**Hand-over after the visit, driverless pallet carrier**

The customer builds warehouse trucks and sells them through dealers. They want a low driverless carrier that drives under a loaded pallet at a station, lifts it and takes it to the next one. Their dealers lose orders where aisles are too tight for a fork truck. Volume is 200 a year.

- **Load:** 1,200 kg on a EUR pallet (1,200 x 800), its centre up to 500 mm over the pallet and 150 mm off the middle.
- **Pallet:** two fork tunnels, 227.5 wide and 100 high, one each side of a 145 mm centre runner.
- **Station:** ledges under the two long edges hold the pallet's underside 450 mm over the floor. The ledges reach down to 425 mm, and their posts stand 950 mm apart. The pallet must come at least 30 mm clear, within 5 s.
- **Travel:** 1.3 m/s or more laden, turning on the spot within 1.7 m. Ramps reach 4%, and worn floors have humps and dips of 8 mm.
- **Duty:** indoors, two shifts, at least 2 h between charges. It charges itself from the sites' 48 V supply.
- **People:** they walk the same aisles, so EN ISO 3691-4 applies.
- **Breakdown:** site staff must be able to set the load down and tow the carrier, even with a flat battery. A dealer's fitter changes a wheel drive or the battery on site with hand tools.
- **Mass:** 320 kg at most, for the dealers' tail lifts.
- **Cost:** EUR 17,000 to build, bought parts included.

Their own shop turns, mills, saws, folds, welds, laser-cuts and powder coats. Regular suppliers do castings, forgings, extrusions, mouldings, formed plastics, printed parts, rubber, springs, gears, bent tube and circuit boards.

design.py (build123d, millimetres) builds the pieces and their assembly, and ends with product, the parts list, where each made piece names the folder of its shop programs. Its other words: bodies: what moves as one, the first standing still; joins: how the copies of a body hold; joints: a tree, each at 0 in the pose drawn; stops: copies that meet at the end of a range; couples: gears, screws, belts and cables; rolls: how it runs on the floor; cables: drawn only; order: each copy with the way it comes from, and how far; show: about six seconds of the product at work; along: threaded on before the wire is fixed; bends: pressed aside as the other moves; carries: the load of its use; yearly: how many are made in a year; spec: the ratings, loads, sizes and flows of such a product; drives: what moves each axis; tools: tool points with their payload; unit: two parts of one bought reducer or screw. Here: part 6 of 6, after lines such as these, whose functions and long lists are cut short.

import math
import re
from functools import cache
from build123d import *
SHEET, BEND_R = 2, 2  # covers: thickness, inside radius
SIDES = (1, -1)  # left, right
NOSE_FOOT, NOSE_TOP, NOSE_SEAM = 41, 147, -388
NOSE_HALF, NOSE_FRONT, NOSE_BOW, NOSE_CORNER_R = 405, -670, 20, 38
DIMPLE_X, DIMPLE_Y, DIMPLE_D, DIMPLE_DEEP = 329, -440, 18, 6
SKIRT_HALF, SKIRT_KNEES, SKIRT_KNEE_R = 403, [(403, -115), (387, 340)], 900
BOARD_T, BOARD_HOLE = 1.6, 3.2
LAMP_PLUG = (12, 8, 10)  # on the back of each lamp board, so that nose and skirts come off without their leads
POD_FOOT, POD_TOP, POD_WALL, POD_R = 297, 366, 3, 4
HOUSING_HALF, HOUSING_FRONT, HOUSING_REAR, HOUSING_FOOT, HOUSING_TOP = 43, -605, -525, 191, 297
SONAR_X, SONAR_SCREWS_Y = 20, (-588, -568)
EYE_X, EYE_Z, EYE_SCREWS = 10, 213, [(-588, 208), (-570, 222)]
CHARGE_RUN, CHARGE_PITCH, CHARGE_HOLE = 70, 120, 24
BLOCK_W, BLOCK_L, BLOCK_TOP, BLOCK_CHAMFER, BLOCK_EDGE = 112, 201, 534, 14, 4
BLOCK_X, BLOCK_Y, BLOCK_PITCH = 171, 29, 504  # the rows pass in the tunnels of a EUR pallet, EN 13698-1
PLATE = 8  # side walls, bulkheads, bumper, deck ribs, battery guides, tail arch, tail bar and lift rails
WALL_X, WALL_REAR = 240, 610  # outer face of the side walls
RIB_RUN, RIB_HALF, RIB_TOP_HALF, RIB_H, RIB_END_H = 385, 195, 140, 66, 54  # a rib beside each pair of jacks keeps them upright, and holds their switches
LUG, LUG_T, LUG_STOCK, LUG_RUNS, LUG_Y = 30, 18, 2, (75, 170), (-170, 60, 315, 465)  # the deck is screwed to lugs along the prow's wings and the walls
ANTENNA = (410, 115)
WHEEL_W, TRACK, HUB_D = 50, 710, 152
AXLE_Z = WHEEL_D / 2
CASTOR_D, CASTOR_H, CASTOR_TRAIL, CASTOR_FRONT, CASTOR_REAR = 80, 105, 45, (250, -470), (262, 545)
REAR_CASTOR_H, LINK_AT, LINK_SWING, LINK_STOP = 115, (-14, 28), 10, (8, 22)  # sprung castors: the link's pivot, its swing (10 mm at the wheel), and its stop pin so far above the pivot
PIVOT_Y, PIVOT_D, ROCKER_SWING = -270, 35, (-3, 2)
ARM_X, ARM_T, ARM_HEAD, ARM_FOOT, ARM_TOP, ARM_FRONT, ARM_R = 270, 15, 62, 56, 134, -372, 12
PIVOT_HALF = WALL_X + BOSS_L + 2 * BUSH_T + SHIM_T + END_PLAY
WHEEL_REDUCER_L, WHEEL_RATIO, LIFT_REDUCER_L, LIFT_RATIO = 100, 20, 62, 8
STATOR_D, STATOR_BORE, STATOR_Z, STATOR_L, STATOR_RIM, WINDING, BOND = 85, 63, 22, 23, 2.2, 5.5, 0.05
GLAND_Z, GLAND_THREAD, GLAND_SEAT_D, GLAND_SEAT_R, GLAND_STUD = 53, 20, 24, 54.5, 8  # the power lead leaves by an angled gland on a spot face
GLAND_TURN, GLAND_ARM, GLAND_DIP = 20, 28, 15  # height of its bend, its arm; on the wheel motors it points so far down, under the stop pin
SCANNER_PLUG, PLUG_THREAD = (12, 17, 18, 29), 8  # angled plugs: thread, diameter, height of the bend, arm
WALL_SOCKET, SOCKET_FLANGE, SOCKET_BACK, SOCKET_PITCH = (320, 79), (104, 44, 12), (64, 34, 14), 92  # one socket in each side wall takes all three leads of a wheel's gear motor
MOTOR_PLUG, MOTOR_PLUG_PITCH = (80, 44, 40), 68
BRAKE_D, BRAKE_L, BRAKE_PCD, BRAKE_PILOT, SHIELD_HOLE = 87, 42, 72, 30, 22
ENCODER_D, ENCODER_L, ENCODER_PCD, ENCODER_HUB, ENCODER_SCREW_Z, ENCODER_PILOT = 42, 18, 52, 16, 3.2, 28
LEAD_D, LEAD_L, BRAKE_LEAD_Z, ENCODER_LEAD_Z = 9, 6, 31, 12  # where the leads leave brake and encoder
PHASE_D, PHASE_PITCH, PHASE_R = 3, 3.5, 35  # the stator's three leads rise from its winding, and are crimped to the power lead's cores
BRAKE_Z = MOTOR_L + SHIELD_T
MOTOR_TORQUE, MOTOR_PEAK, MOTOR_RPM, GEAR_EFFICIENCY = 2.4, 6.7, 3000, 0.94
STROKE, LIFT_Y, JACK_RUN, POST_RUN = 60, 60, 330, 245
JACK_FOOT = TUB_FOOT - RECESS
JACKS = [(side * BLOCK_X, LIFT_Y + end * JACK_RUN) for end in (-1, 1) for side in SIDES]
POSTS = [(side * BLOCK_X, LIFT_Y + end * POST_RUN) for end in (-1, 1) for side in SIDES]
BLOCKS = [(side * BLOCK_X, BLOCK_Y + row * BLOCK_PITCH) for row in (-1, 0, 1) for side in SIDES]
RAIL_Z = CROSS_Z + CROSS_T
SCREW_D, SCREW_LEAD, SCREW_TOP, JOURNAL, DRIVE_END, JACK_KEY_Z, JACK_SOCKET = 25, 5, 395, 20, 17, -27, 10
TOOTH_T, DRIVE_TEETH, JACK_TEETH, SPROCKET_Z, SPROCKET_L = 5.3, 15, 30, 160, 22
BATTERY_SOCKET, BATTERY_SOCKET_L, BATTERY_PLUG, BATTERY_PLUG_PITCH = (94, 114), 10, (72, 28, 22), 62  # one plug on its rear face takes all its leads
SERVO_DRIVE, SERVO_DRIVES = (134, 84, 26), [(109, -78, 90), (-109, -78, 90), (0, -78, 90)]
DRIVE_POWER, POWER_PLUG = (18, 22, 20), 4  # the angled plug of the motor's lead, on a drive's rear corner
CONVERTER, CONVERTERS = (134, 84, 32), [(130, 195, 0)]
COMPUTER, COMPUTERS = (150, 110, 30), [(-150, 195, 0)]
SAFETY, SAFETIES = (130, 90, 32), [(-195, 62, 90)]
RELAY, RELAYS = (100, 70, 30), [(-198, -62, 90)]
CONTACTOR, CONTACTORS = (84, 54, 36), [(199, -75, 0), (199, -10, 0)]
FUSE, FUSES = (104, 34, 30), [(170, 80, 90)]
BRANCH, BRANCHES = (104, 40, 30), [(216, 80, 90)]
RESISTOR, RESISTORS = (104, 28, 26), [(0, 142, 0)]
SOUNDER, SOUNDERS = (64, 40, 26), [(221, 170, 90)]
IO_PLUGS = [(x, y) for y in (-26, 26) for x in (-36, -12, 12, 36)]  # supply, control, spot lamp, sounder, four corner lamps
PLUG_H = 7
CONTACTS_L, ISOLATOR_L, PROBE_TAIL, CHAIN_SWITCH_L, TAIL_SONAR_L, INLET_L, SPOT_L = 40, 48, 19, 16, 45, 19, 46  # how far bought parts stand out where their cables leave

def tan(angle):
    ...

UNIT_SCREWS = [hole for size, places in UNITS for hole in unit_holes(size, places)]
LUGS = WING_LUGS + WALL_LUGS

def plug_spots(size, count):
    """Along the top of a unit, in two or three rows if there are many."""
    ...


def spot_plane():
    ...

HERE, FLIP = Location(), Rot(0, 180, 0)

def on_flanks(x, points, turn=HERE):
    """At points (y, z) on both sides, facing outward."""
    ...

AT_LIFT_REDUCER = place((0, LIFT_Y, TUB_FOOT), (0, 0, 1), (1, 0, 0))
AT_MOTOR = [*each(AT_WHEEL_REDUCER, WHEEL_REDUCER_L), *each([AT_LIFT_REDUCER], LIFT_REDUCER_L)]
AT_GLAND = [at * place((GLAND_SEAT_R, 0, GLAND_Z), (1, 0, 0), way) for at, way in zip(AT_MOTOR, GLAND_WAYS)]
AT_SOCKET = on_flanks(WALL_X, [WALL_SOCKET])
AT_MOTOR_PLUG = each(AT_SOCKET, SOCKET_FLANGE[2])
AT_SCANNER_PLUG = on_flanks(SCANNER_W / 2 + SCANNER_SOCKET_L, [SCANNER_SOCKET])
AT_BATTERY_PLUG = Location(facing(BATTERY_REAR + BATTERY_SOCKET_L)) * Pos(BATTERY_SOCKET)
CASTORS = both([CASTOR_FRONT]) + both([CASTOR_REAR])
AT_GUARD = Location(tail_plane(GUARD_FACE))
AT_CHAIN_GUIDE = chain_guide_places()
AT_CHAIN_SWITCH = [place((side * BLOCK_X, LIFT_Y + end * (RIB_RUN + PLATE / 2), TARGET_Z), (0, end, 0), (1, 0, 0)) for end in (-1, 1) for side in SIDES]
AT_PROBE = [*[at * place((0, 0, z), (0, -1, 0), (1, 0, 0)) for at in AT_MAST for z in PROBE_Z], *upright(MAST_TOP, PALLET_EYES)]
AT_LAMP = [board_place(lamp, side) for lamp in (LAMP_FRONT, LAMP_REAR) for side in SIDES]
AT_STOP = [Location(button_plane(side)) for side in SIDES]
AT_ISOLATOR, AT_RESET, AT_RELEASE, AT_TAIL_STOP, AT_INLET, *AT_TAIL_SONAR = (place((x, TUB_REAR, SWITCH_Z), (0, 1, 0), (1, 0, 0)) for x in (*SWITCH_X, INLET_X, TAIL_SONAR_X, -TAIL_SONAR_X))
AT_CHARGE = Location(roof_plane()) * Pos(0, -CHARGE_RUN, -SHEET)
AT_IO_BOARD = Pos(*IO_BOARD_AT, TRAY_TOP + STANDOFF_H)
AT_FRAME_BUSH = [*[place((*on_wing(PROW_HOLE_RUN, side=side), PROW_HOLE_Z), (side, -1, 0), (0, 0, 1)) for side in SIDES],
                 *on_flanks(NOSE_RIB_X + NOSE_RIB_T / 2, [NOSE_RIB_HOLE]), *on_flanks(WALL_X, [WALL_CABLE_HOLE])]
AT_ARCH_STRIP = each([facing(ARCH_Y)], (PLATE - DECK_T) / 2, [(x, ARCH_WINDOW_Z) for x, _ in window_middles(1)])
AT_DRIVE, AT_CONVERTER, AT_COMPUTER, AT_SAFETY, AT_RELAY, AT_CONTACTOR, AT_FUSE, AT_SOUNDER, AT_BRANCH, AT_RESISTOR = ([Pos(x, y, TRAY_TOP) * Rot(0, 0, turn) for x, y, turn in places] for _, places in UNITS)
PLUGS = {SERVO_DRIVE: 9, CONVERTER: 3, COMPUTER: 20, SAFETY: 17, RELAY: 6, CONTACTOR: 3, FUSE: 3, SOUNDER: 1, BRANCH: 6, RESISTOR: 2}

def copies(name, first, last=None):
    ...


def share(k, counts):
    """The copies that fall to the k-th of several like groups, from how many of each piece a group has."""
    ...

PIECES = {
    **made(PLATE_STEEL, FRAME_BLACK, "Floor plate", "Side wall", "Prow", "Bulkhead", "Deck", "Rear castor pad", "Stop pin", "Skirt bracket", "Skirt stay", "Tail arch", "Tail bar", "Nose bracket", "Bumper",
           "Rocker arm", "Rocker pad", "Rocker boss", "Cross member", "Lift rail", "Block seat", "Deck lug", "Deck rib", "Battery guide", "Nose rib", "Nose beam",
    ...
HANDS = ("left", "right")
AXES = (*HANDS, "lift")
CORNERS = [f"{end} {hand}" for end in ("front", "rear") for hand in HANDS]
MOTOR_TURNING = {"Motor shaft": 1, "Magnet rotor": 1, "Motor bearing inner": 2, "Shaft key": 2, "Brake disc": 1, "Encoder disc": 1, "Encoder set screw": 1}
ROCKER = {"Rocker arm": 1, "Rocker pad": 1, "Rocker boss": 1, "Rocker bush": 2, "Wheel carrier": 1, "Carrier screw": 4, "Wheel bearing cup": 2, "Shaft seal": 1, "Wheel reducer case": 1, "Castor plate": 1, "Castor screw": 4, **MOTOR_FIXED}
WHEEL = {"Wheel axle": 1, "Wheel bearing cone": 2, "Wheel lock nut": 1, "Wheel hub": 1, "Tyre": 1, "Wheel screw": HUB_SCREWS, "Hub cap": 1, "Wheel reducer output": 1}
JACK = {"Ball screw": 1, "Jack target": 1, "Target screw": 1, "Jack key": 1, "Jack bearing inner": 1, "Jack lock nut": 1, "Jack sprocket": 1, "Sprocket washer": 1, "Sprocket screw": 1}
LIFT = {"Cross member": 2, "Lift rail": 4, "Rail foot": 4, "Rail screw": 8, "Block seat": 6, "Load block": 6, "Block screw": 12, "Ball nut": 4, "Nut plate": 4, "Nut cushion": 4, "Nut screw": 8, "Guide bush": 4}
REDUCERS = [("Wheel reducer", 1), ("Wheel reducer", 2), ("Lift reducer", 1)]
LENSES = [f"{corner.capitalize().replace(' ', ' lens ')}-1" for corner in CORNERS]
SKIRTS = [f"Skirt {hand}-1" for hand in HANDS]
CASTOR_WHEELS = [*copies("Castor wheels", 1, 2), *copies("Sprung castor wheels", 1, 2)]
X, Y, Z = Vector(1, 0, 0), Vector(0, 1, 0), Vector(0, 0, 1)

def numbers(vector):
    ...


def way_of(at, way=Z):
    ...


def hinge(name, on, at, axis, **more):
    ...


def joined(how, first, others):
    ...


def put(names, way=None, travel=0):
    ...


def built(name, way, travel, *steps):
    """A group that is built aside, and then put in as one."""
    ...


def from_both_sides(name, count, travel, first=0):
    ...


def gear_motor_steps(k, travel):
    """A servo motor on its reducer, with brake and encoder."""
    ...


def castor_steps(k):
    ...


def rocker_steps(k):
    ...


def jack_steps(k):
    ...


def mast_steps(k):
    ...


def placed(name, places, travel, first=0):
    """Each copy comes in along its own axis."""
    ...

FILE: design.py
def lift_module_steps():
    """The deck with jacks, posts, motor and chains is built and run on the bench."""
    ends = (-Y, Y)
    return built("lift module", Z, 60, put("Deck-1"), put(copies("Deck rib", 1, 2), Z, 20), put([*copies("Long edge strip", 1, 2), *copies("Short edge strip", 1, 2)], Z, 15),
                 *[{"put": share(k, {"Cable duct": 2}), "path": [numbers(-end * 2 * PLATE), numbers(Z * RIB_H)]} for k, end in enumerate(ends)],
                 *[step for k in range(4) for step in jack_steps(k)], put(copies("Jack screw", 1, 16), Z, 20), put(copies("Foot screw", 1, 16), Z, 20), *gear_motor_steps(2, 50),
                 put([*copies("Jack sprocket", 1, 4), "Drive sprocket-1"], -Z, 40), put(copies("Sprocket washer", 1, 5), -Z, 10), put(copies("Sprocket screw", 1, 5), -Z, 20),
                 {"put": copies("Chain", 1, 2), "in_place": "threaded"},  # laid slack over the sprockets, with the four nuts run level
                 *[step for k, end in enumerate(ends) for step in built(f"tensioner {k + 1}", end, 60, put(f"Tensioner pin-{k + 1}"), put(f"Chain tensioner-{k + 1}", Z, 45))],
                 put(copies("Tensioner washer", 1, 2), Z, 10), put(copies("Tensioner screw", 1, 2), Z, 45),
                 *[put(f"Chain guide-{k + 1}", way_of(at, X), 20) for k, at in enumerate(AT_CHAIN_GUIDE)], put(copies("Chain guide screw", 1, 8), -Z, 50), *placed("Chain switch", AT_CHAIN_SWITCH, 30))


def lamp_steps(k):
    back = -way_of(AT_LAMP[k])
    return built(f"{CORNERS[k]} lamp", back, 60, put(LENSES[k]), *built(f"{CORNERS[k]} lamp board", back, 10, put(f"Lamp board-{k + 1}"), put(f"Lamp plug-{k + 1}", back, 10)), put(share(k, {"Lamp screw": 2}), back, 12))


def pod_steps(k):
    out, n = way_of(AT_STOP[k]), k + 1
    return built(f"{HANDS[k]} pod", Z, 20, put(f"Button pod {HANDS[k]}-1"), put(share(k, {"Pod insert": 2}), -Z, 12), put(f"Legend plate-{n}", out, 5),
                 put(share(k, {"Stop button": 1, "Stop button head": 1}), out, 20), put(f"Contact block-{n}", -out, 20))


def skirt_steps(k):
    out = X * SIDES[k]
    return built(f"{HANDS[k]} skirt", out, SKIRT_HALF, put(SKIRTS[k]), put(f"Side panel-{k + 1}", out, 10), *lamp_steps(k + 2))


def beam_steps(k):
    """One row of blocks on its welded pair of rails."""
    row = range(k + 1, len(BLOCKS) + 1, 2)
    return built(f"{HANDS[k]} beam", Z, 140, put(f"Lift rail-{2 * k + 1}"), put(share(k, {"Rail foot": 2}), Z, 50), put(f"Lift rail-{2 * k + 2}", -X, 10), put([f"Block seat-{n}" for n in row], Z, 10),
                 put([f"Load block-{n}" for n in row], Z, 10), put([screw for n in row for screw in share(n - 1, {"Block screw": 2})], -Z, 30))


NOSE_WAY = [[0, 0, DIMPLE_DEEP], [0, NOSE_FRONT - NOSE_SEAM, 0]]  # nose and skirts come off level, also from under the body
TAIL_WAY = way_of(AT_GUARD)
ORDER = [
    put("Floor plate-1"), put(copies("Battery guide", 1, 2), Z, 20), put(copies("Side wall", 1, 2), Z, 20), put("Prow-1", Z, 180), put(copies("Bulkhead", 1, 2), Z, 180),
    put(copies("Rear castor pad", 1, 2), -Z, 30), put("Tail arch-1", Z, 90), put("Tail bar-1", Z, 20), put(copies("Tail post", 1, 2), Y, 80), put("Bumper-1", -Y, 20), put(copies("Deck lug", 1, len(LUGS)), Z, 30),
    *[step for name in ("Stop pin", "Skirt bracket", "Skirt stay") for step in from_both_sides(name, 1, 60)], *from_both_sides("Sill post", 2, 20),
    put(copies("Nose rib", 1, 2), Z, 140),
    *placed("Cable bush", AT_FRAME_BUSH, 15), *placed("Short edge strip", AT_ARCH_STRIP, 15, 2), *from_both_sides("Wall edge strip", 1, 15),
    *[{"put": [f"Small duct-{k + 3}"], "path": [numbers(-X * side * 2 * LUG), numbers(Z * 120)]} for k, side in enumerate(SIDES)], *from_both_sides("Stop buffer", 1, 35),
    put("Rocker axle-1", X, 2 * PIVOT_HALF), put("Keeper-1", Z, 90), put(copies("Keeper screw", 1, 2), X, 20),
    *rocker_steps(0), *rocker_steps(1), *from_both_sides("Rocker shim", 1, 10), *from_both_sides("Axle washer", 1, 10), *from_both_sides("Axle screw", 1, 30), *castor_steps(2), *castor_steps(3),
    *from_both_sides("Motor socket", 1, 20), *from_both_sides("Socket screw", 2, 25), *from_both_sides("Motor plug", 1, 15), *from_both_sides("Motor plug screw", 2, 50), *from_both_sides("Antenna", 1, 15),
    *from_both_sides("Sill", 1, 10), *from_both_sides("Sill screw", 2, 25), *from_both_sides("Sill pad", 1, 10),
    put("Scanner cradle-1", Z, 170), put(copies("Cradle screw", 1, 2), -Z, 15), put(["Scanner-1", "Scanner hood-1"], -Y, 180), *from_both_sides("Scanner screw", 2, 15),
    *placed("Scanner plug", AT_SCANNER_PLUG, 10),
    *built("nose beam", -Y, 90, put("Nose beam-1"), put([*copies("Beam lug", 1, 2), *copies("Nose bracket", 1, 2)], Y, 10), put(copies("Small duct", 1, 2), -Z, 10), put(copies("Nose pad", 1, 4), Z, 10)),
    *from_both_sides("Beam screw", 2, 15), *lift_module_steps(), put(copies("Deck screw", 1, len(LUGS)), Z, 30),
    *built("electrics", Z, 220, put("Electrics tray-1"),
           put([*copies("Servo drive", 1, 3), "Converter-1", "Vehicle computer-1", "Safety controller-1", "Brake relay-1", *copies("Contactor", 1, 2), "Fuse-1", "Sounder-1", "Branch fuses-1", "Lowering resistor-1"], Z, 20),
           put(copies("Unit screw", 1, len(UNIT_SCREWS)), Z, 15), put(copies("Standoff", 1, 4), Z, 10), put("Interface board-1", Z, 10), put(copies("Board screw", 1, 4), Z, 10)),
    put(copies("Pillar", 1, 8), Z, 20),
    put("Battery-1", Y, 570), put(copies("Battery washer", 1, 2), Z, 10), put(copies("Battery screw", 1, 2), Z, 15), put("Battery plug-1", Y, 15), put(copies("Plug screw", 1, 2), Y, 35),
    *built("tail guard", TAIL_WAY, 40, put("Tail guard-1"), put(copies("Guard standoff", 1, 4), -TAIL_WAY, 15)), put(copies("Guard screw", 1, 4), TAIL_WAY, 20),
    put("Static strap-1", -Z, 10), put("Strap screw-1", -Z, 12),
    {"group": "nose", "steps": [put("Nose-1"), put("Nose panel-1", -Y, 10), *lamp_steps(0), *lamp_steps(1)]}, {"put": ["@nose"], "path": NOSE_WAY}, *skirt_steps(0), *skirt_steps(1),
    put(copies("Skirt sleeve", 1, 6), Z, 10), put(copies("Skirt screw", 1, 6), Z, 15), put(copies("Skirt sleeve", 7, 10), TAIL_WAY, 10), put(copies("Skirt screw", 7, 10), TAIL_WAY, 15),
    *mast_steps(0), *mast_steps(1), put(copies("Mast screw", 1, 4), Z, 15),
    *built("front tub", Z, 220, put("Front tub-1"), put("Clinch nut-1", -X, 5), put("Clinch nut-2", X, 5), put(copies("Clinch nut", 3, 4), -Z, 5),
           put([*copies("Outrigger", 1, 2), *copies("Pod plate", 1, 2)], Z, 10), put("Sensor housing-1", -Y, 40),
           put(["Ultrasonic sensor-1", "Ultrasonic face-1"], Z, 10), put(copies("Ultrasonic screw", 1, 2), -Z, 12), put(["Light sensor-1", "Light sensor lens-1"], -Z, 45), put(copies("Light sensor screw", 1, 2), X, 12),
           put(["Spot lamp-1", "Spot lens-1"], Y, 30), put(copies("Spot screw", 1, 2), Z, 15), *pod_steps(0), *pod_steps(1), put(copies("Pod screw", 1, 4), -Z, 15)),
    *built("rear tub", Z, 220, put("Tub tail-1"), put(copies("Tub side", 1, 2), -Y, 10), put("Clinch nut-5", -X, 5), put("Clinch nut-6", X, 5),
           put(["Isolator-1", "Reset button-1", "Release switch-1", "Service inlet-1", *copies("Tail sensor", 1, 2)], Y, 50), put(["Tail stop button-1", "Tail stop head-1"], Y, 20),
           put(["Isolator contacts-1", *copies("Contact block", 3, 5), "Inlet nut-1"], -Y, 20), put(copies("Tail sensor nut", 1, 2), -Y, 50), put(copies("Isolator screw", 1, 2), Y, 15),
           put(["Charge block-1", *copies("Charge contact", 1, 2)], -way_of(AT_CHARGE), 20), put(copies("Charge screw", 1, 2), way_of(AT_CHARGE), 15)),
    put([*copies("Tub screw", 1, 8), *copies("Outrigger screw", 1, 4), *copies("Cable bush", 7, 8), *copies("Edge trim", 1, 4)], Z, 15), put(copies("Eye bolt", 1, 4), Z, 20),
    put(copies("Nut plate", 1, 4), Z, 135), put(copies("Nut cushion", 1, 4), Z, 130),
    *[step for k in (0, 1) for step in built(f"cross member {k + 1}", Z, 140, put(f"Cross member-{k + 1}"), put(share(k, {"Guide bush": 2}), Z, 20))], put(copies("Nut screw", 1, 8), Z, 40),
    *[step for n in range(1, 5) for step in built(f"collar {n}", Z, 60, put(f"Stop collar-{n}"), put(f"Collar screw-{n}", Y, 30))],
    *[step for k, hand in enumerate(HANDS) for step in built(f"{hand} lid", Z, 140, put(f"Electrics lid-{k + 1}"), put(f"Lid edge strip-{k + 1}", Z, 15))], put(copies("Lid screw", 1, 8), Z, 15),
    *beam_steps(0), *beam_steps(1), put(copies("Rail screw", 1, 8), Z, 25),
    *from_both_sides("Hatch", 1, 20), *from_both_sides("Hatch screw", 2, 12),
    *built("cover", Z, 250, put("Top cover-1"), put(copies("Block wiper", 1, 6), -Z, 10)), put(copies("Cover screw", 1, 4), Z, 15),
]
JOINS = [
    *joined("weld", "Floor plate-1", [*copies("Side wall", 1, 2), "Prow-1", *copies("Bulkhead", 1, 2), *copies("Battery guide", 1, 2)]), *joined("weld", "Deck-1", copies("Deck rib", 1, 2)),
    *joined("weld", "Prow-1", [*copies("Side wall", 1, 2), *copies("Nose rib", 1, 2), "Bumper-1", *copies("Deck lug", 1, 4)]), *joined("weld", "Bumper-1", copies("Nose rib", 1, 2)),
    *joined("weld", "Nose beam-1", [*copies("Beam lug", 1, 2), *copies("Nose bracket", 1, 2)]),
    *joined("weld", "Floor plate-1", copies("Tail post", 1, 2)), *joined("weld", "Tail bar-1", copies("Tail post", 1, 2)), *joined("press", "Tail guard-1", copies("Guard standoff", 1, 4)),

    *[join for n in (1, 2) for join in (
        *joined("weld", f"Side wall-{n}", [*copies("Bulkhead", 1, 2), f"Rear castor pad-{n}", f"Stop pin-{n}", f"Skirt bracket-{n}", f"Skirt stay-{n}", "Tail arch-1", "Tail bar-1"]), ["Tail arch-1", f"Rear castor pad-{n}", "weld"],
        *joined("weld", f"Rocker arm-{n}", [f"Rocker pad-{n}", f"Rocker boss-{n}"]), *joined("press", f"Rocker boss-{n}", copies("Rocker bush", 2 * n - 1, 2 * n)),
        *joined("press", f"Wheel carrier-{n}", [*copies("Wheel bearing cup", 2 * n - 1, 2 * n), f"Shaft seal-{n}"]), [f"Hub cap-{n}", f"Wheel axle-{n}", "press"],
        [f"Tyre-{n}", f"Wheel hub-{n}", "glue"],  # its supplier casts the tread onto the primed hub
        *joined("weld", f"Side wall-{n}", share(n, {"Deck lug": 4})), [f"Stop buffer-{n}", f"Stop pin-{n}", "press"],
        [f"Cable bush-{n + 2}", f"Nose rib-{n}", "press"], [f"Cable bush-{n + 4}", f"Side wall-{n}", "press"], [f"Small duct-{n + 2}", f"Side wall-{n}", "glue"],
        *joined("weld", f"Side wall-{n}", share(n - 1, {"Sill post": 2})), [f"Sill pad-{n}", f"Sill-{n}", "glue"], [f"Lid edge strip-{n}", f"Electrics lid-{n}", "glue"],
        [f"Wall edge strip-{n}", f"Side wall-{n}", "glue"],
        *[[foot, rail, "weld"] for foot in share(n - 1, {"Rail foot": 2}) for rail in share(n - 1, {"Lift rail": 2})], *joined("press", f"Cross member-{n}", copies("Guide bush", 2 * n - 1, 2 * n)))],
    *[[f"Block seat-{k + 1}", rail, "weld"] for k in range(6) for rail in share(k % 2, {"Lift rail": 2})],
    *[join for n in (1, 2, 3) for join in (
        [f"Stator-{n}", f"Motor housing-{n}", "glue"], [f"Magnet rotor-{n}", f"Motor shaft-{n}", "glue"],
        *joined("press", f"Motor shaft-{n}", copies("Motor bearing inner", 2 * n - 1, 2 * n)), [f"Motor bearing outer-{2 * n - 1}", f"Motor housing-{n}", "press"])],
    *[join for n in range(1, 5) for join in ([f"Guide post-{n}", f"Post foot-{n}", "press"], [f"Stop collar-{n}", f"Guide post-{n}", "clamp"])],
    *[[f"Lamp plug-{n}", f"Lamp board-{n}", "glue"] for n in range(1, 5)],  # its header is soldered to the board
    *joined("glue", "Nose-1", ["Nose panel-1", *LENSES[:2]]), *[join for k in (0, 1) for join in joined("glue", SKIRTS[k], [f"Side panel-{k + 1}", LENSES[k + 2]])],
    *joined("press", "Front tub-1", copies("Clinch nut", 1, 4)), *joined("weld", "Tub tail-1", copies("Tub side", 1, 2)), *[[f"Clinch nut-{n + 4}", f"Tub side-{n}", "press"] for n in (1, 2)],
    *joined("weld", "Front tub-1", [*copies("Outrigger", 1, 2), *copies("Pod plate", 1, 2), "Sensor housing-1"]),
    *[join for k, hand in enumerate(HANDS) for join in joined("press", f"Button pod {hand}-1", share(k, {"Pod insert": 2}))],  # knurled, and set with heat
    *joined("clamp", "Front tub-1", copies("Edge trim", 1, 2)), *joined("clamp", "Tub tail-1", copies("Edge trim", 3, 4)),
    *joined("press", "Prow-1", copies("Cable bush", 1, 2)), *joined("press", "Deck-1", copies("Cable bush", 7, 8)),
    *joined("glue", "Nose beam-1", [*copies("Nose pad", 1, 4), *copies("Small duct", 1, 2)]),
    *joined("glue", "Tail arch-1", copies("Short edge strip", 3, 4)), *joined("glue", "Top cover-1", copies("Block wiper", 1, 6)),
    *joined("glue", "Deck-1", [*copies("Long edge strip", 1, 2), *copies("Short edge strip", 1, 2), *copies("Cable duct", 1, 4)]),
]
CHAIN_RATIO = JACK_TEETH / DRIVE_TEETH
PAYLOAD_KG = 1200  # with its centre up to 500 over the pallet and within 150 of its middle; the rear castors stay down in any stop or start
LIFT_RATED, LIFT_PEAK = 15000, 22500  # N; the drive limits the motor to 1.5 N m, and chains and ball screws pass on 80%


# ================================================================ cables
def terminal(at, point=(0, 0, 0), way=Z, body="frame"):
    """Where a cable leaves a part, and which way."""
    return body, (at * Pos(point)).position, way_of(at, way)


def plugs(at, size):
    return [terminal(at, (x, y, size[2] + PLUG_H)) for x, y in plug_spots(size, PLUGS[size])]


def cable(d, finish, start, stop, moves):
    """It leaves start straight. Each move names one axis or two, and the place along each where the cable turns; without a number, it comes level with stop there."""
    r = CABLE_BEND * d
    corners = [start[1]] if max(abs(v) for v in start[2]) > 0.999 else [start[1], start[1] + start[2] * (r + 3)]
    for move in moves.split():
        point = list(corners[-1])
        for letter, number in re.findall(r"([xyz])([-\d.]*)", move):
            axis = "xyz".index(letter)
            point[axis] = float(number or list(stop[1])[axis])
        corners.append(Vector(point))
    through = [[start[0], numbers(start[1]), numbers(start[2])]]
    for before, corner, after in zip(corners, corners[1:], [*corners[2:], stop[1]]):
        come, go = (corner - before).normalized(), (after - corner).normalized()
        lead = r * tan(come.get_angle(go) / 2)
        for way, reach in ((come, -lead), (go, lead)):  # inside the side wall, a wheel motor's leads ride with it
            at = corner + way * reach
            through.append([start[0] if abs(at.X) < WALL_X - PLATE else "frame", numbers(at), numbers(way)])
    return {"d": d, "finish": finish, "through": [*through, [stop[0], numbers(stop[1]), numbers(-stop[2])]]}


def phase_lead(at, body, y):
    """From the stator's rear winding into the motor's gland."""
    r, z = CABLE_BEND * PHASE_D, STATOR_Z + STATOR_L + WINDING
    points = (((PHASE_R, y, z), Z), ((PHASE_R + r, y, z + r), X), ((GLAND_SEAT_R - GLAND_STUD, y, z + r), X))
    return {"d": PHASE_D, "finish": POWER, "through": [[body, numbers((at * Pos(point)).position), numbers(way_of(at, way))] for point, way in points]}


CABLE_BEND = 3.2  # diameters
MOTOR_BODIES = ("left rocker", "right rocker", "frame")
RED, BLUE, POWER, SIGNAL, SAFE = "red rubber", "blue rubber", "orange rubber", "black rubber", "yellow rubber"
BATTERY_AT = [terminal(AT_BATTERY_PLUG, (11 * k, BATTERY_PLUG[1] / 2, -BATTERY_PLUG[2] / 2), Y) for k in range(-2, 3)]
LEFT_DRIVE, RIGHT_DRIVE, LIFT_DRIVE = (plugs(at, SERVO_DRIVE) for at in AT_DRIVE)
FIRST_CONTACTOR, SECOND_CONTACTOR = (plugs(at, CONTACTOR) for at in AT_CONTACTOR)
CONVERTER_AT, COMPUTER_AT, SAFETY_AT = plugs(AT_CONVERTER[0], CONVERTER), plugs(AT_COMPUTER[0], COMPUTER), plugs(AT_SAFETY[0], SAFETY)
RELAY_AT, FUSE_AT, SOUNDER_AT = plugs(AT_RELAY[0], RELAY), plugs(AT_FUSE[0], FUSE), plugs(AT_SOUNDER[0], SOUNDER)
BOARD_AT = [terminal(AT_IO_BOARD, (x, y, BOARD_T)) for x, y in IO_PLUGS]
ISOLATOR_AT = [terminal(AT_ISOLATOR, (side * 12, 0, -SHEET - ISOLATOR_L), -Z) for side in SIDES]
BRANCH_AT, RESISTOR_AT = plugs(AT_BRANCH[0], BRANCH), plugs(AT_RESISTOR[0], RESISTOR)
POWER_SPOT = Vector(*plug_spots(SERVO_DRIVE, PLUGS[SERVO_DRIVE])[POWER_PLUG], SERVO_DRIVE[2] + DRIVE_POWER[2] / 2)
POWER_AT = [terminal(at, POWER_SPOT + way * reach / 2, way) for at, way, reach in zip(AT_DRIVE, (X, X, -Y), (DRIVE_POWER[0], DRIVE_POWER[0], DRIVE_POWER[1]))]
PHASE_TAP_AT = terminal(AT_DRIVE[2], POWER_SPOT + Z * DRIVE_POWER[2] / 2)
# for each wheel: power, encoder and brake at its plug; power, encoder, encoder again and brake behind its socket
PLUG_AT = [[terminal(at, (-MOTOR_PLUG[0] / 2, side * y, z), -X) for y, z in ((0, 26), (14, 10), (14, 20))] for at, side in zip(AT_MOTOR_PLUG, SIDES)]
SOCKET_AT = [[terminal(at, (x, side * y, -SOCKET_BACK[2]), -Z) for x, y in ((-18, 8), (4, -8), (14, 0), (24, 8))] for at, side in zip(AT_SOCKET, SIDES)]
STOP_AT = [terminal(at, (0, 0, -wall - CONTACTS_L), -Z) for at, wall in zip([*AT_STOP, AT_TAIL_STOP], (POD_WALL, POD_WALL, SHEET))]
RESET_AT, RELEASE_AT = (terminal(at, (0, 0, -SHEET - CONTACTS_L), -Z) for at in (AT_RESET, AT_RELEASE))
INLET_AT = terminal(AT_INLET, (0, 0, -INLET_L), -Z)
CHARGER_AT = [terminal(AT_CHARGE, (side * CHARGE_PITCH / 4, 0, 10)) for side in SIDES]
SCANNER_AT = [terminal(at, (SCANNER_PLUG[3], 0, SCANNER_PLUG[2]), X) for at in AT_SCANNER_PLUG]
MOTOR_AT, BRAKE_AT, ENCODER_AT = ([terminal(at, (x, 0, z), X, body) for at, body in zip(places, MOTOR_BODIES)] for places, x, z in (
    (AT_GLAND, GLAND_ARM, GLAND_TURN), (AT_MOTOR, BRAKE_D / 2 + LEAD_L, BRAKE_Z + BRAKE_LEAD_Z), (AT_MOTOR, ENCODER_D / 2 + LEAD_L, BRAKE_Z + BRAKE_L + ENCODER_LEAD_Z)))
PROBE_AT = [terminal(at, (0, 0, -PROBE_TAIL), -Z) for at in AT_PROBE]
CHAIN_SWITCH_AT = [terminal(at, (0, 0, CHAIN_SWITCH_L)) for at in AT_CHAIN_SWITCH]
TAIL_SONAR_AT = [terminal(at, (0, 0, -TAIL_SONAR_L), -Z) for at in AT_TAIL_SONAR]
LAMP_AT = [terminal(at, (0, 0, -LAMP_PLUG[2]), -Z) for at in AT_LAMP]
ANTENNA_AT = [terminal(at, (0, 0, -PLATE - 4), -Z) for at in on_flanks(WALL_X, [ANTENNA])]
SONAR_AT, EYE_AT = terminal(HERE, (SONAR_X, HOUSING_FRONT + 46, HOUSING_TOP + 30), Y), terminal(HERE, (SONAR_X, HOUSING_FRONT + 42, EYE_Z), Y)
SPOT_AT = terminal(Location(spot_plane()), (0, 0, -SPOT_L), -Z)
# Rails
# 48 V, 50 A: battery - isolator - 50 A fuse - two contactors in series - left, lift and right drive (25 A each, 60 A peak), linked by two-core cable; the return runs from the left drive to the battery.
# The drives are set to draw 45 A together at most; speeding up fully laden takes 39.
# 48 V, 40 A: the two charging contacts - the battery's charging port, which its management keeps dead until a charger answers.
# 48 V, 10 A: the small fuse - the converter, returning at the right drive.
# 24 V, 10 A: converter - branch fuses (1.5 mm2), and from them, each on 0.5 mm2: computer 3 A (the drives' logic takes it from their bus cable), safety controller 3 A, brake relay 4 A, interface board 2 A.
# 24 V, 3 A, from outside: service inlet - its own 4 A fuse - diodes into the branches of safety controller and brake relay alone, for a carrier whose battery or converter is dead.
# Loads and inputs
# Each motor takes 18 A at rated torque and 51 A at peak: three phase leads of 4 mm2, a screened lead of 3 x 6 mm2, and plugs of 70 A. A wheel's power, encoder and brake leads end in one plug outside the side wall.
# Each encoder goes to its drive; those of the wheels also go, on both channels, to the safety controller, which so knows speed and direction without computer or drives.
# The drives share one bus: CAN from the computer, their brake outputs to the brake relay, safe torque off from the safety controller.
# Each brake (24 V, 0.8 A): from the brake relay, through two force-guided contacts in series. The wheels' brakes have one such circuit, the lift's brake another.
# Safety controller: three stop buttons, the scanner, both tail sensors, both wheel encoders and the release switch on two channels each, and the reset button; an output for each contactor, brake relay and the lowering resistor, all read back.
# A stop drops contactors and brake relays, so the brakes close whatever the drives do. It picks the scanner's fields by speed, and stops above 0.3 m/s tail first or turning on the spot.
# Release switch: it springs back, and only asks the safety controller, so every stop button overrides it; the contactors stay open, and the controller stands in for the drives' brake outputs.
# Held left it opens the wheel brakes alone, and they close again above 0.3 m/s. Held right it opens the lift's brake alone, while the lowering resistor lies across that motor's phases: 1200 kg sink at 5 mm/s at most (1000 rpm).
# Computer: the battery's CAN, scanner data, both pallet sensors, the ultrasonic and the light sensor, two antennas, and four outputs to the interface board.
# It also reads an upper and a lower switch at each end of the lift, and a chain switch at the target of each jack; where these disagree with one another or with the motor's encoder, a chain has jumped or broken, and it stops the lift.
# Interface board: switches green and red in the four corner lamps, the spot lamp and the sounder.
# The cables are tied in bundles, which adhesive tie bases hold to tubs, ribs and deck
# They pass the lift in the ducts and under the lid, and cross the deck only outside the chains. Those of the wheel motors hang free between side wall and rocker arm, and come out with the rocker.
# Each corner lamp's lead has 150 mm to spare, tied up behind its plug and not drawn: nose or skirt slides out so far, and the plug is pulled.
CABLES = [
    # 48 V
    cable(7, RED, BATTERY_AT[4], ISOLATOR_AT[1], "z165 y480 z x"),
    cable(7, RED, ISOLATOR_AT[0], FUSE_AT[2], "y471 x90 z216 y252 z278 x y"),
    cable(7, RED, FUSE_AT[0], SECOND_CONTACTOR[0], "z276 xy"),
    cable(7, RED, FIRST_CONTACTOR[2], SECOND_CONTACTOR[2], "z276 y"),
    cable(7, RED, FIRST_CONTACTOR[0], LEFT_DRIVE[0], "z276 xy"),
    cable(10, POWER, LEFT_DRIVE[6], LIFT_DRIVE[1], "z276 x"),
    cable(10, POWER, LIFT_DRIVE[6], RIGHT_DRIVE[6], "z276 x"),
    cable(7, BLUE, BATTERY_AT[1], LEFT_DRIVE[8], "z165 y480 z213 y243 z264 x135 y x"),
    cable(6, RED, CHARGER_AT[0], BATTERY_AT[3], "x y474 z183 y"),
    cable(6, BLUE, CHARGER_AT[1], BATTERY_AT[0], "y480 x z174 y"),
    cable(4, RED, FUSE_AT[1], CONVERTER_AT[2], "z260 x219 y x"),
    cable(4, BLUE, RIGHT_DRIVE[3], CONVERTER_AT[1], "z270 x y"),
    # each wheel motor, its encoder and its brake, to their plug
    cable(13, POWER, MOTOR_AT[0], PLUG_AT[0][0], "x255z61 y128 y178z y205 xy255"),
    cable(5, SIGNAL, ENCODER_AT[0], PLUG_AT[0][1], "y72 x70 x100z118 x248 y142 y182z y215 xy255"),
    cable(4, SAFE, BRAKE_AT[0], PLUG_AT[0][2], "y64 x78 x100z118 x256 y142 y182z y215 xy255"),
    cable(13, POWER, MOTOR_AT[1], PLUG_AT[1][0], "x-255z61 y128 y178z y205 xy255"),
    cable(5, SIGNAL, ENCODER_AT[1], PLUG_AT[1][1], "y72 x-70 x-100z118 x-248 y142 y182z y215 xy255"),
    cable(4, SAFE, BRAKE_AT[1], PLUG_AT[1][2], "y64 x-78 x-100z118 x-256 y142 y182z y215 xy255"),
    # from the sockets
    cable(13, POWER, SOCKET_AT[0][0], POWER_AT[0], "x176 y98 xz170 z"),
    cable(13, POWER, SOCKET_AT[1][0], POWER_AT[1], "x-176 y98 xz175 z"),
    cable(5, SIGNAL, SOCKET_AT[0][1], LEFT_DRIVE[2], "x210 z168 y108 x z258 y"),
    cable(5, SIGNAL, SOCKET_AT[1][1], RIGHT_DRIVE[8], "x-210 z168 y30 x z258 y"),
    cable(5, SAFE, SOCKET_AT[0][2], SAFETY_AT[3], "x156 z146 y x-129 z264 x"),
    cable(5, SAFE, SOCKET_AT[1][2], SAFETY_AT[9], "x-171 z146 y111 x-135 z264 x y"),
    cable(4, SAFE, SOCKET_AT[0][3], RELAY_AT[1], "x165 y108 x-123 z258 y x"),
    cable(4, SAFE, SOCKET_AT[1][3], RELAY_AT[4], "x-159 y108 x-129 z272 x y"),
    # lift motor
    cable(13, POWER, MOTOR_AT[2], POWER_AT[2], "z y"),
    cable(7, POWER, PHASE_TAP_AT, RESISTOR_AT[0], "z278 x-105 y189 x y"),
    cable(5, SIGNAL, ENCODER_AT[2], LIFT_DRIVE[3], "x60 y-3 z258 x y"),
    cable(4, SAFE, BRAKE_AT[2], RELAY_AT[2], "x90 z274 y x"),
    *[phase_lead(at, body, k * PHASE_PITCH) for at, body in zip(AT_MOTOR, MOTOR_BODIES) for k in (-1, 0, 1)],
    # the drives' bus
    cable(4, SIGNAL, RIGHT_DRIVE[7], COMPUTER_AT[1], "z260 x y"),
    cable(5, SIGNAL, LIFT_DRIVE[5], RIGHT_DRIVE[0], "z274 x"),
    cable(5, SIGNAL, LEFT_DRIVE[5], LIFT_DRIVE[0], "z278 x"),
    cable(4, SAFE, LEFT_DRIVE[7], SAFETY_AT[1], "z278 x y"),
    cable(4, SAFE, LIFT_DRIVE[8], RELAY_AT[0], "z258 y x"),
    # 24 V
    cable(6, RED, CONVERTER_AT[0], BRANCH_AT[5], "z270 x y"),
    cable(5, RED, INLET_AT, BRANCH_AT[2], "y471 z234 y261 z266 x y"),
    cable(4, RED, BRANCH_AT[1], COMPUTER_AT[13], "z274 x102 y x"),
    cable(4, RED, BRANCH_AT[0], SAFETY_AT[2], "z278 y-15 x-135 y x"),
    cable(4, RED, BRANCH_AT[3], RELAY_AT[3], "z268 y x"),
    cable(4, RED, BRANCH_AT[4], BOARD_AT[0], "z258 y135 x y"),
    # safety controller
    cable(4, SAFE, STOP_AT[0], SAFETY_AT[6], "y-504 z256 x72 z219 y-150 x y-105 z260 y"),
    cable(4, SAFE, STOP_AT[1], SAFETY_AT[12], "y-537 x-240 z210 y-345 x-93 y-144 z260 x-189 y x"),
    cable(4, SAFE, STOP_AT[2], SAFETY_AT[16], "y477 z225 x-84 y231 z260 x y"),
    cable(4, SAFE, RESET_AT, SAFETY_AT[11], "y486 z231 x-90 y252 z264 x y"),
    cable(4, SAFE, RELEASE_AT, SAFETY_AT[10], "y459 x-78 z222 y z264 x"),
    cable(5, SAFE, SCANNER_AT[1], SAFETY_AT[13], "y-463 x-24y-405 z213 x-72 y-138 z264 x y"),
    cable(4, SAFE, TAIL_SONAR_AT[0], SAFETY_AT[5], "y486 x-72 z228 y z260 x"),
    cable(4, SAFE, TAIL_SONAR_AT[1], SAFETY_AT[15], "y480 x-78 z228 y258 z264 x y"),
    cable(4, SAFE, FIRST_CONTACTOR[1], SAFETY_AT[7], "z274 x y"),
    cable(4, SAFE, SECOND_CONTACTOR[1], SAFETY_AT[0], "z272 x y"),
    cable(4, SAFE, RELAY_AT[5], SAFETY_AT[8], "z260 x-246 y x"),
    cable(4, SAFE, RESISTOR_AT[1], SAFETY_AT[4], "z268 x y"),
    cable(4, SIGNAL, SAFETY_AT[14], COMPUTER_AT[0], "z278 x-174 y x"),
    # computer
    cable(4, SIGNAL, BATTERY_AT[2], COMPUTER_AT[19], "z183 x-96 y480 z219 y261 x-144 z258 x y"),
    cable(5, SIGNAL, SCANNER_AT[0], COMPUTER_AT[6], "y-463 x24y-405 z213 x72 y-144 z262 x-63 y x"),
    cable(4, SIGNAL, SONAR_AT, COMPUTER_AT[5], "y-501 z225 x72 y-144 x-63 y z272 x"),
    cable(4, SIGNAL, EYE_AT, COMPUTER_AT[4], "y-420 x-84 y-138 z258 y129 x y"),
    cable(3, SIGNAL, PROBE_AT[0], COMPUTER_AT[3], "y-372 z207 x-78 y-156 x-120 z246 y z266 x"),
    cable(3, SIGNAL, PROBE_AT[1], COMPUTER_AT[2], "y-369 x-72 z219 y-144 z262 y135 x y"),
    cable(3, SIGNAL, PROBE_AT[2], COMPUTER_AT[14], "y489 x-99 y465 z222 y255 x z256 y"),
    cable(3, SIGNAL, PROBE_AT[3], COMPUTER_AT[15], "y489 z291 x-93 y465 z222 y264 z256 x y"),
    cable(3, SIGNAL, PROBE_AT[4], COMPUTER_AT[7], "z348 x-72 z234 y-150 x-243 y z256 x"),
    cable(3, SIGNAL, PROBE_AT[5], COMPUTER_AT[16], "z348 x-78 z210 y279 x z234 y255 z256 y"),
    cable(3, SIGNAL, CHAIN_SWITCH_AT[0], COMPUTER_AT[10], "y-360 z216 x96 y-135 z266 y171 x y"),
    cable(3, SIGNAL, CHAIN_SWITCH_AT[1], COMPUTER_AT[8], "y-360 z219 x-99 y-156 z246 x-141 y z270 x"),
    cable(3, SIGNAL, CHAIN_SWITCH_AT[2], COMPUTER_AT[18], "y477 x99 z219 y255 z268 y x"),
    cable(3, SIGNAL, CHAIN_SWITCH_AT[3], COMPUTER_AT[17], "y477 x-99 z213 y258 x z256 y"),
    cable(3, SIGNAL, ANTENNA_AT[0], COMPUTER_AT[11], "x216 x224y365 y111 x-108 z272 x y"),
    cable(3, SIGNAL, ANTENNA_AT[1], COMPUTER_AT[9], "x-216 x-224y365 y114 z142 x-132 z272 x y"),
    cable(4, SIGNAL, COMPUTER_AT[12], BOARD_AT[1], "z258 y225 x y"),
    # interface board
    cable(4, SIGNAL, LAMP_AT[0], BOARD_AT[7], "x325y-610 x146 y-470 x89 x33y-414 z213 x78 y-141 z244 y x"),
    cable(4, SIGNAL, LAMP_AT[1], BOARD_AT[4], "x-325y-610 x-146 y-470 x-89 x-33y-414 z213 x-78 y-138 z262 y102 z234 y x"),
    cable(4, SIGNAL, LAMP_AT[2], BOARD_AT[6], "z165 x280y585 x123 y480 x90 z207 y297 x z237 y"),
    cable(4, SIGNAL, LAMP_AT[3], BOARD_AT[5], "z165 x-280y585 x-132 y480 z219 x-84 y z248 x"),
    cable(4, SIGNAL, SPOT_AT, BOARD_AT[2], "z219 x78 y-147 z249.6 y x"),
    cable(3, SIGNAL, SOUNDER_AT[0], BOARD_AT[3], "z260 x y198 z237 y"),
]

product = {
    "name": "Low driverless pallet carrier",
    "yearly": 200,
    "pieces": PIECES,
    "bodies": {
        "frame": ["Floor plate-1"],
        **{f"{hand} rocker": share(k, ROCKER) for k, hand in enumerate(HANDS)},
        **{f"{hand} wheel": share(k, WHEEL) for k, hand in enumerate(HANDS)},
        **{f"{axis} rotor": [*share(k, MOTOR_TURNING), "{} input-{}".format(*REDUCERS[k])] for k, axis in enumerate(AXES)},
        **{f"front {hand} swivel": [f"Castor fork-{k + 1}"] for k, hand in enumerate(HANDS)},
        **{f"rear {hand} swivel": [f"Sprung castor fork-{k + 1}", f"Castor spring-{k + 1}"] for k, hand in enumerate(HANDS)},
        **{f"rear {hand} link": [f"Sprung castor link-{k + 1}"] for k, hand in enumerate(HANDS)},
        **{f"{corner} castor": [wheels] for corner, wheels in zip(CORNERS, CASTOR_WHEELS)},
        **{f"{corner} jack": share(k, JACK) for k, corner in enumerate(CORNERS)},
        "lift sprocket": ["Lift reducer output-1", "Drive sprocket-1", "Sprocket washer-5", "Sprocket screw-5"],
        "lift": share(0, LIFT),
    },
    "joins": JOINS,
    "joints": [
        *[hinge(f"{hand} rocker", "frame", (side * ARM_X, PIVOT_Y, AXLE_Z), X, range=list(ROCKER_SWING), holds_by="load") for hand, side in zip(HANDS, SIDES)],
        *[hinge(f"{hand} wheel", f"{hand} rocker", (side * TRACK / 2, 0, AXLE_Z), X) for hand, side in zip(HANDS, SIDES)],
        *[hinge(f"{hand} rotor", f"{hand} rocker", AT_MOTOR[k].position, X) for k, hand in enumerate(HANDS)],
        *[hinge(f"{corner} swivel", f"{HANDS[k]} rocker" if k < 2 else "frame", (*CASTORS[k], CASTOR_H), Z) for k, corner in enumerate(CORNERS)],
        # the rear castors give 5 mm under the rated load, so that a twist of the floor shifts 300 N a mm between them and not the whole load
        *[hinge(f"rear {hand} link", f"rear {hand} swivel", (x, y + LINK_AT[0], LINK_AT[1]), X, range=[0, LINK_SWING]) for hand, (x, y) in zip(HANDS, CASTORS[2:])],
        *[hinge(f"{corner} castor", f"{corner} {'swivel' if y < 0 else 'link'}", (x, y + CASTOR_TRAIL, CASTOR_D / 2), X) for corner, (x, y) in zip(CORNERS, CASTORS)],
        {"name": "lift", "type": "slide", "on": "frame", "moves": "lift", "at": [*POSTS[0], RAIL_Z], "axis": [0, 0, 1], "range": [0, STROKE]},
        *[hinge(f"{corner} jack", "frame", (*at, JACK_FOOT), Z) for corner, at in zip(CORNERS, JACKS)],
        hinge("lift sprocket", "frame", AT_LIFT_REDUCER.position, Z),
        hinge("lift rotor", "frame", AT_MOTOR[2].position, Z),
    ],
    "stops": [
        {"joint": "lift", "at": 0, "between": ["Cross member-1", "Post foot-1"]},
        {"joint": "lift", "at": STROKE, "between": ["Guide bush-1", "Stop collar-1"]},
        *[{"joint": f"{hand} rocker", "at": end, "between": [f"Rocker arm-{k + 1}", f"Stop buffer-{k + 1}"]} for k, hand in enumerate(HANDS) for end in ROCKER_SWING],
        *[{"joint": f"rear {hand} link", "at": end, "between": [f"Sprung castor link-{k + 1}", f"Sprung castor fork-{k + 1}"]} for k, hand in enumerate(HANDS) for end in (0, LINK_SWING)],
    ],
    "bends": [*[[f"Castor spring-{n}", f"Sprung castor link-{n}"] for n in (1, 2)], *[[f"Block wiper-{n}", f"Load block-{n}"] for n in range(1, 7)]],
    "couples": [
        *[{"follows": f"{hand} rotor", "drive": f"{hand} wheel", "ratio": WHEEL_RATIO, "between": [f"Wheel reducer input-{k + 1}", f"Wheel reducer output-{k + 1}"], "unit": True} for k, hand in enumerate(HANDS)],
        {"follows": "front left jack", "drive": "lift", "ratio": -360 / SCREW_LEAD, "between": ["Ball screw-1", "Ball nut-1"], "unit": True},
        {"follows": "lift sprocket", "drive": "front left jack", "between": ["Drive sprocket-1", "Jack sprocket-1"], "belt": "Chain-1"},
        *[{"follows": f"{CORNERS[k]} jack", "drive": "lift sprocket", "between": [f"Jack sprocket-{k + 1}", "Drive sprocket-1"], "belt": f"Chain-{k // 2 + 1}"} for k in (1, 2, 3)],
        {"follows": "lift rotor", "drive": "lift sprocket", "ratio": LIFT_RATIO, "between": ["Lift reducer input-1", "Lift reducer output-1"], "unit": True},
    ],
    "drives": [
        *[{"joint": f"{hand} wheel", "by": [f"Stator-{k + 1}", f"Magnet rotor-{k + 1}"], "rated": int(MOTOR_TORQUE * WHEEL_RATIO * GEAR_EFFICIENCY), "peak": int(MOTOR_PEAK * WHEEL_RATIO * GEAR_EFFICIENCY),
           "speed": MOTOR_RPM * 6 / WHEEL_RATIO, "brake": True} for k, hand in enumerate(HANDS)],
        {"joint": "lift", "by": ["Stator-3", "Magnet rotor-3"], "rated": LIFT_RATED, "peak": LIFT_PEAK, "speed": int(MOTOR_RPM / 60 / LIFT_RATIO / CHAIN_RATIO * SCREW_LEAD), "brake": True},
    ],
    "tools": [{"on": "Load block-3", "at": [0, BLOCK_Y, BLOCK_TOP], "payload_kg": PAYLOAD_KG}],
    "rolls": {"along": [0, -1, 0], "wheels": [*[[f"{hand} wheel", f"Tyre-{k + 1}"] for k, hand in enumerate(HANDS)], *[[f"{corner} castor", wheels] for corner, wheels in zip(CORNERS, CASTOR_WHEELS)]]},
    "carries": [{"on": copies("Load block", 1, 6), "newtons": round(PAYLOAD_KG * 9.81)}],
    "cables": CABLES,
    "order": ORDER,
    "show": [{"light": True, "seconds": 0.4}, {"move": {"roll": 500}, "seconds": 1.4}, {"move": {"lift": STROKE}, "seconds": 1.5}, {"move": {"roll": 0}, "seconds": 1.4}, {"move": {"lift": 0}, "seconds": 1.5}],
    "spec": {"size": [820, 1340, BLOCK_TOP], "volts": 48, "grams": 285000},
}
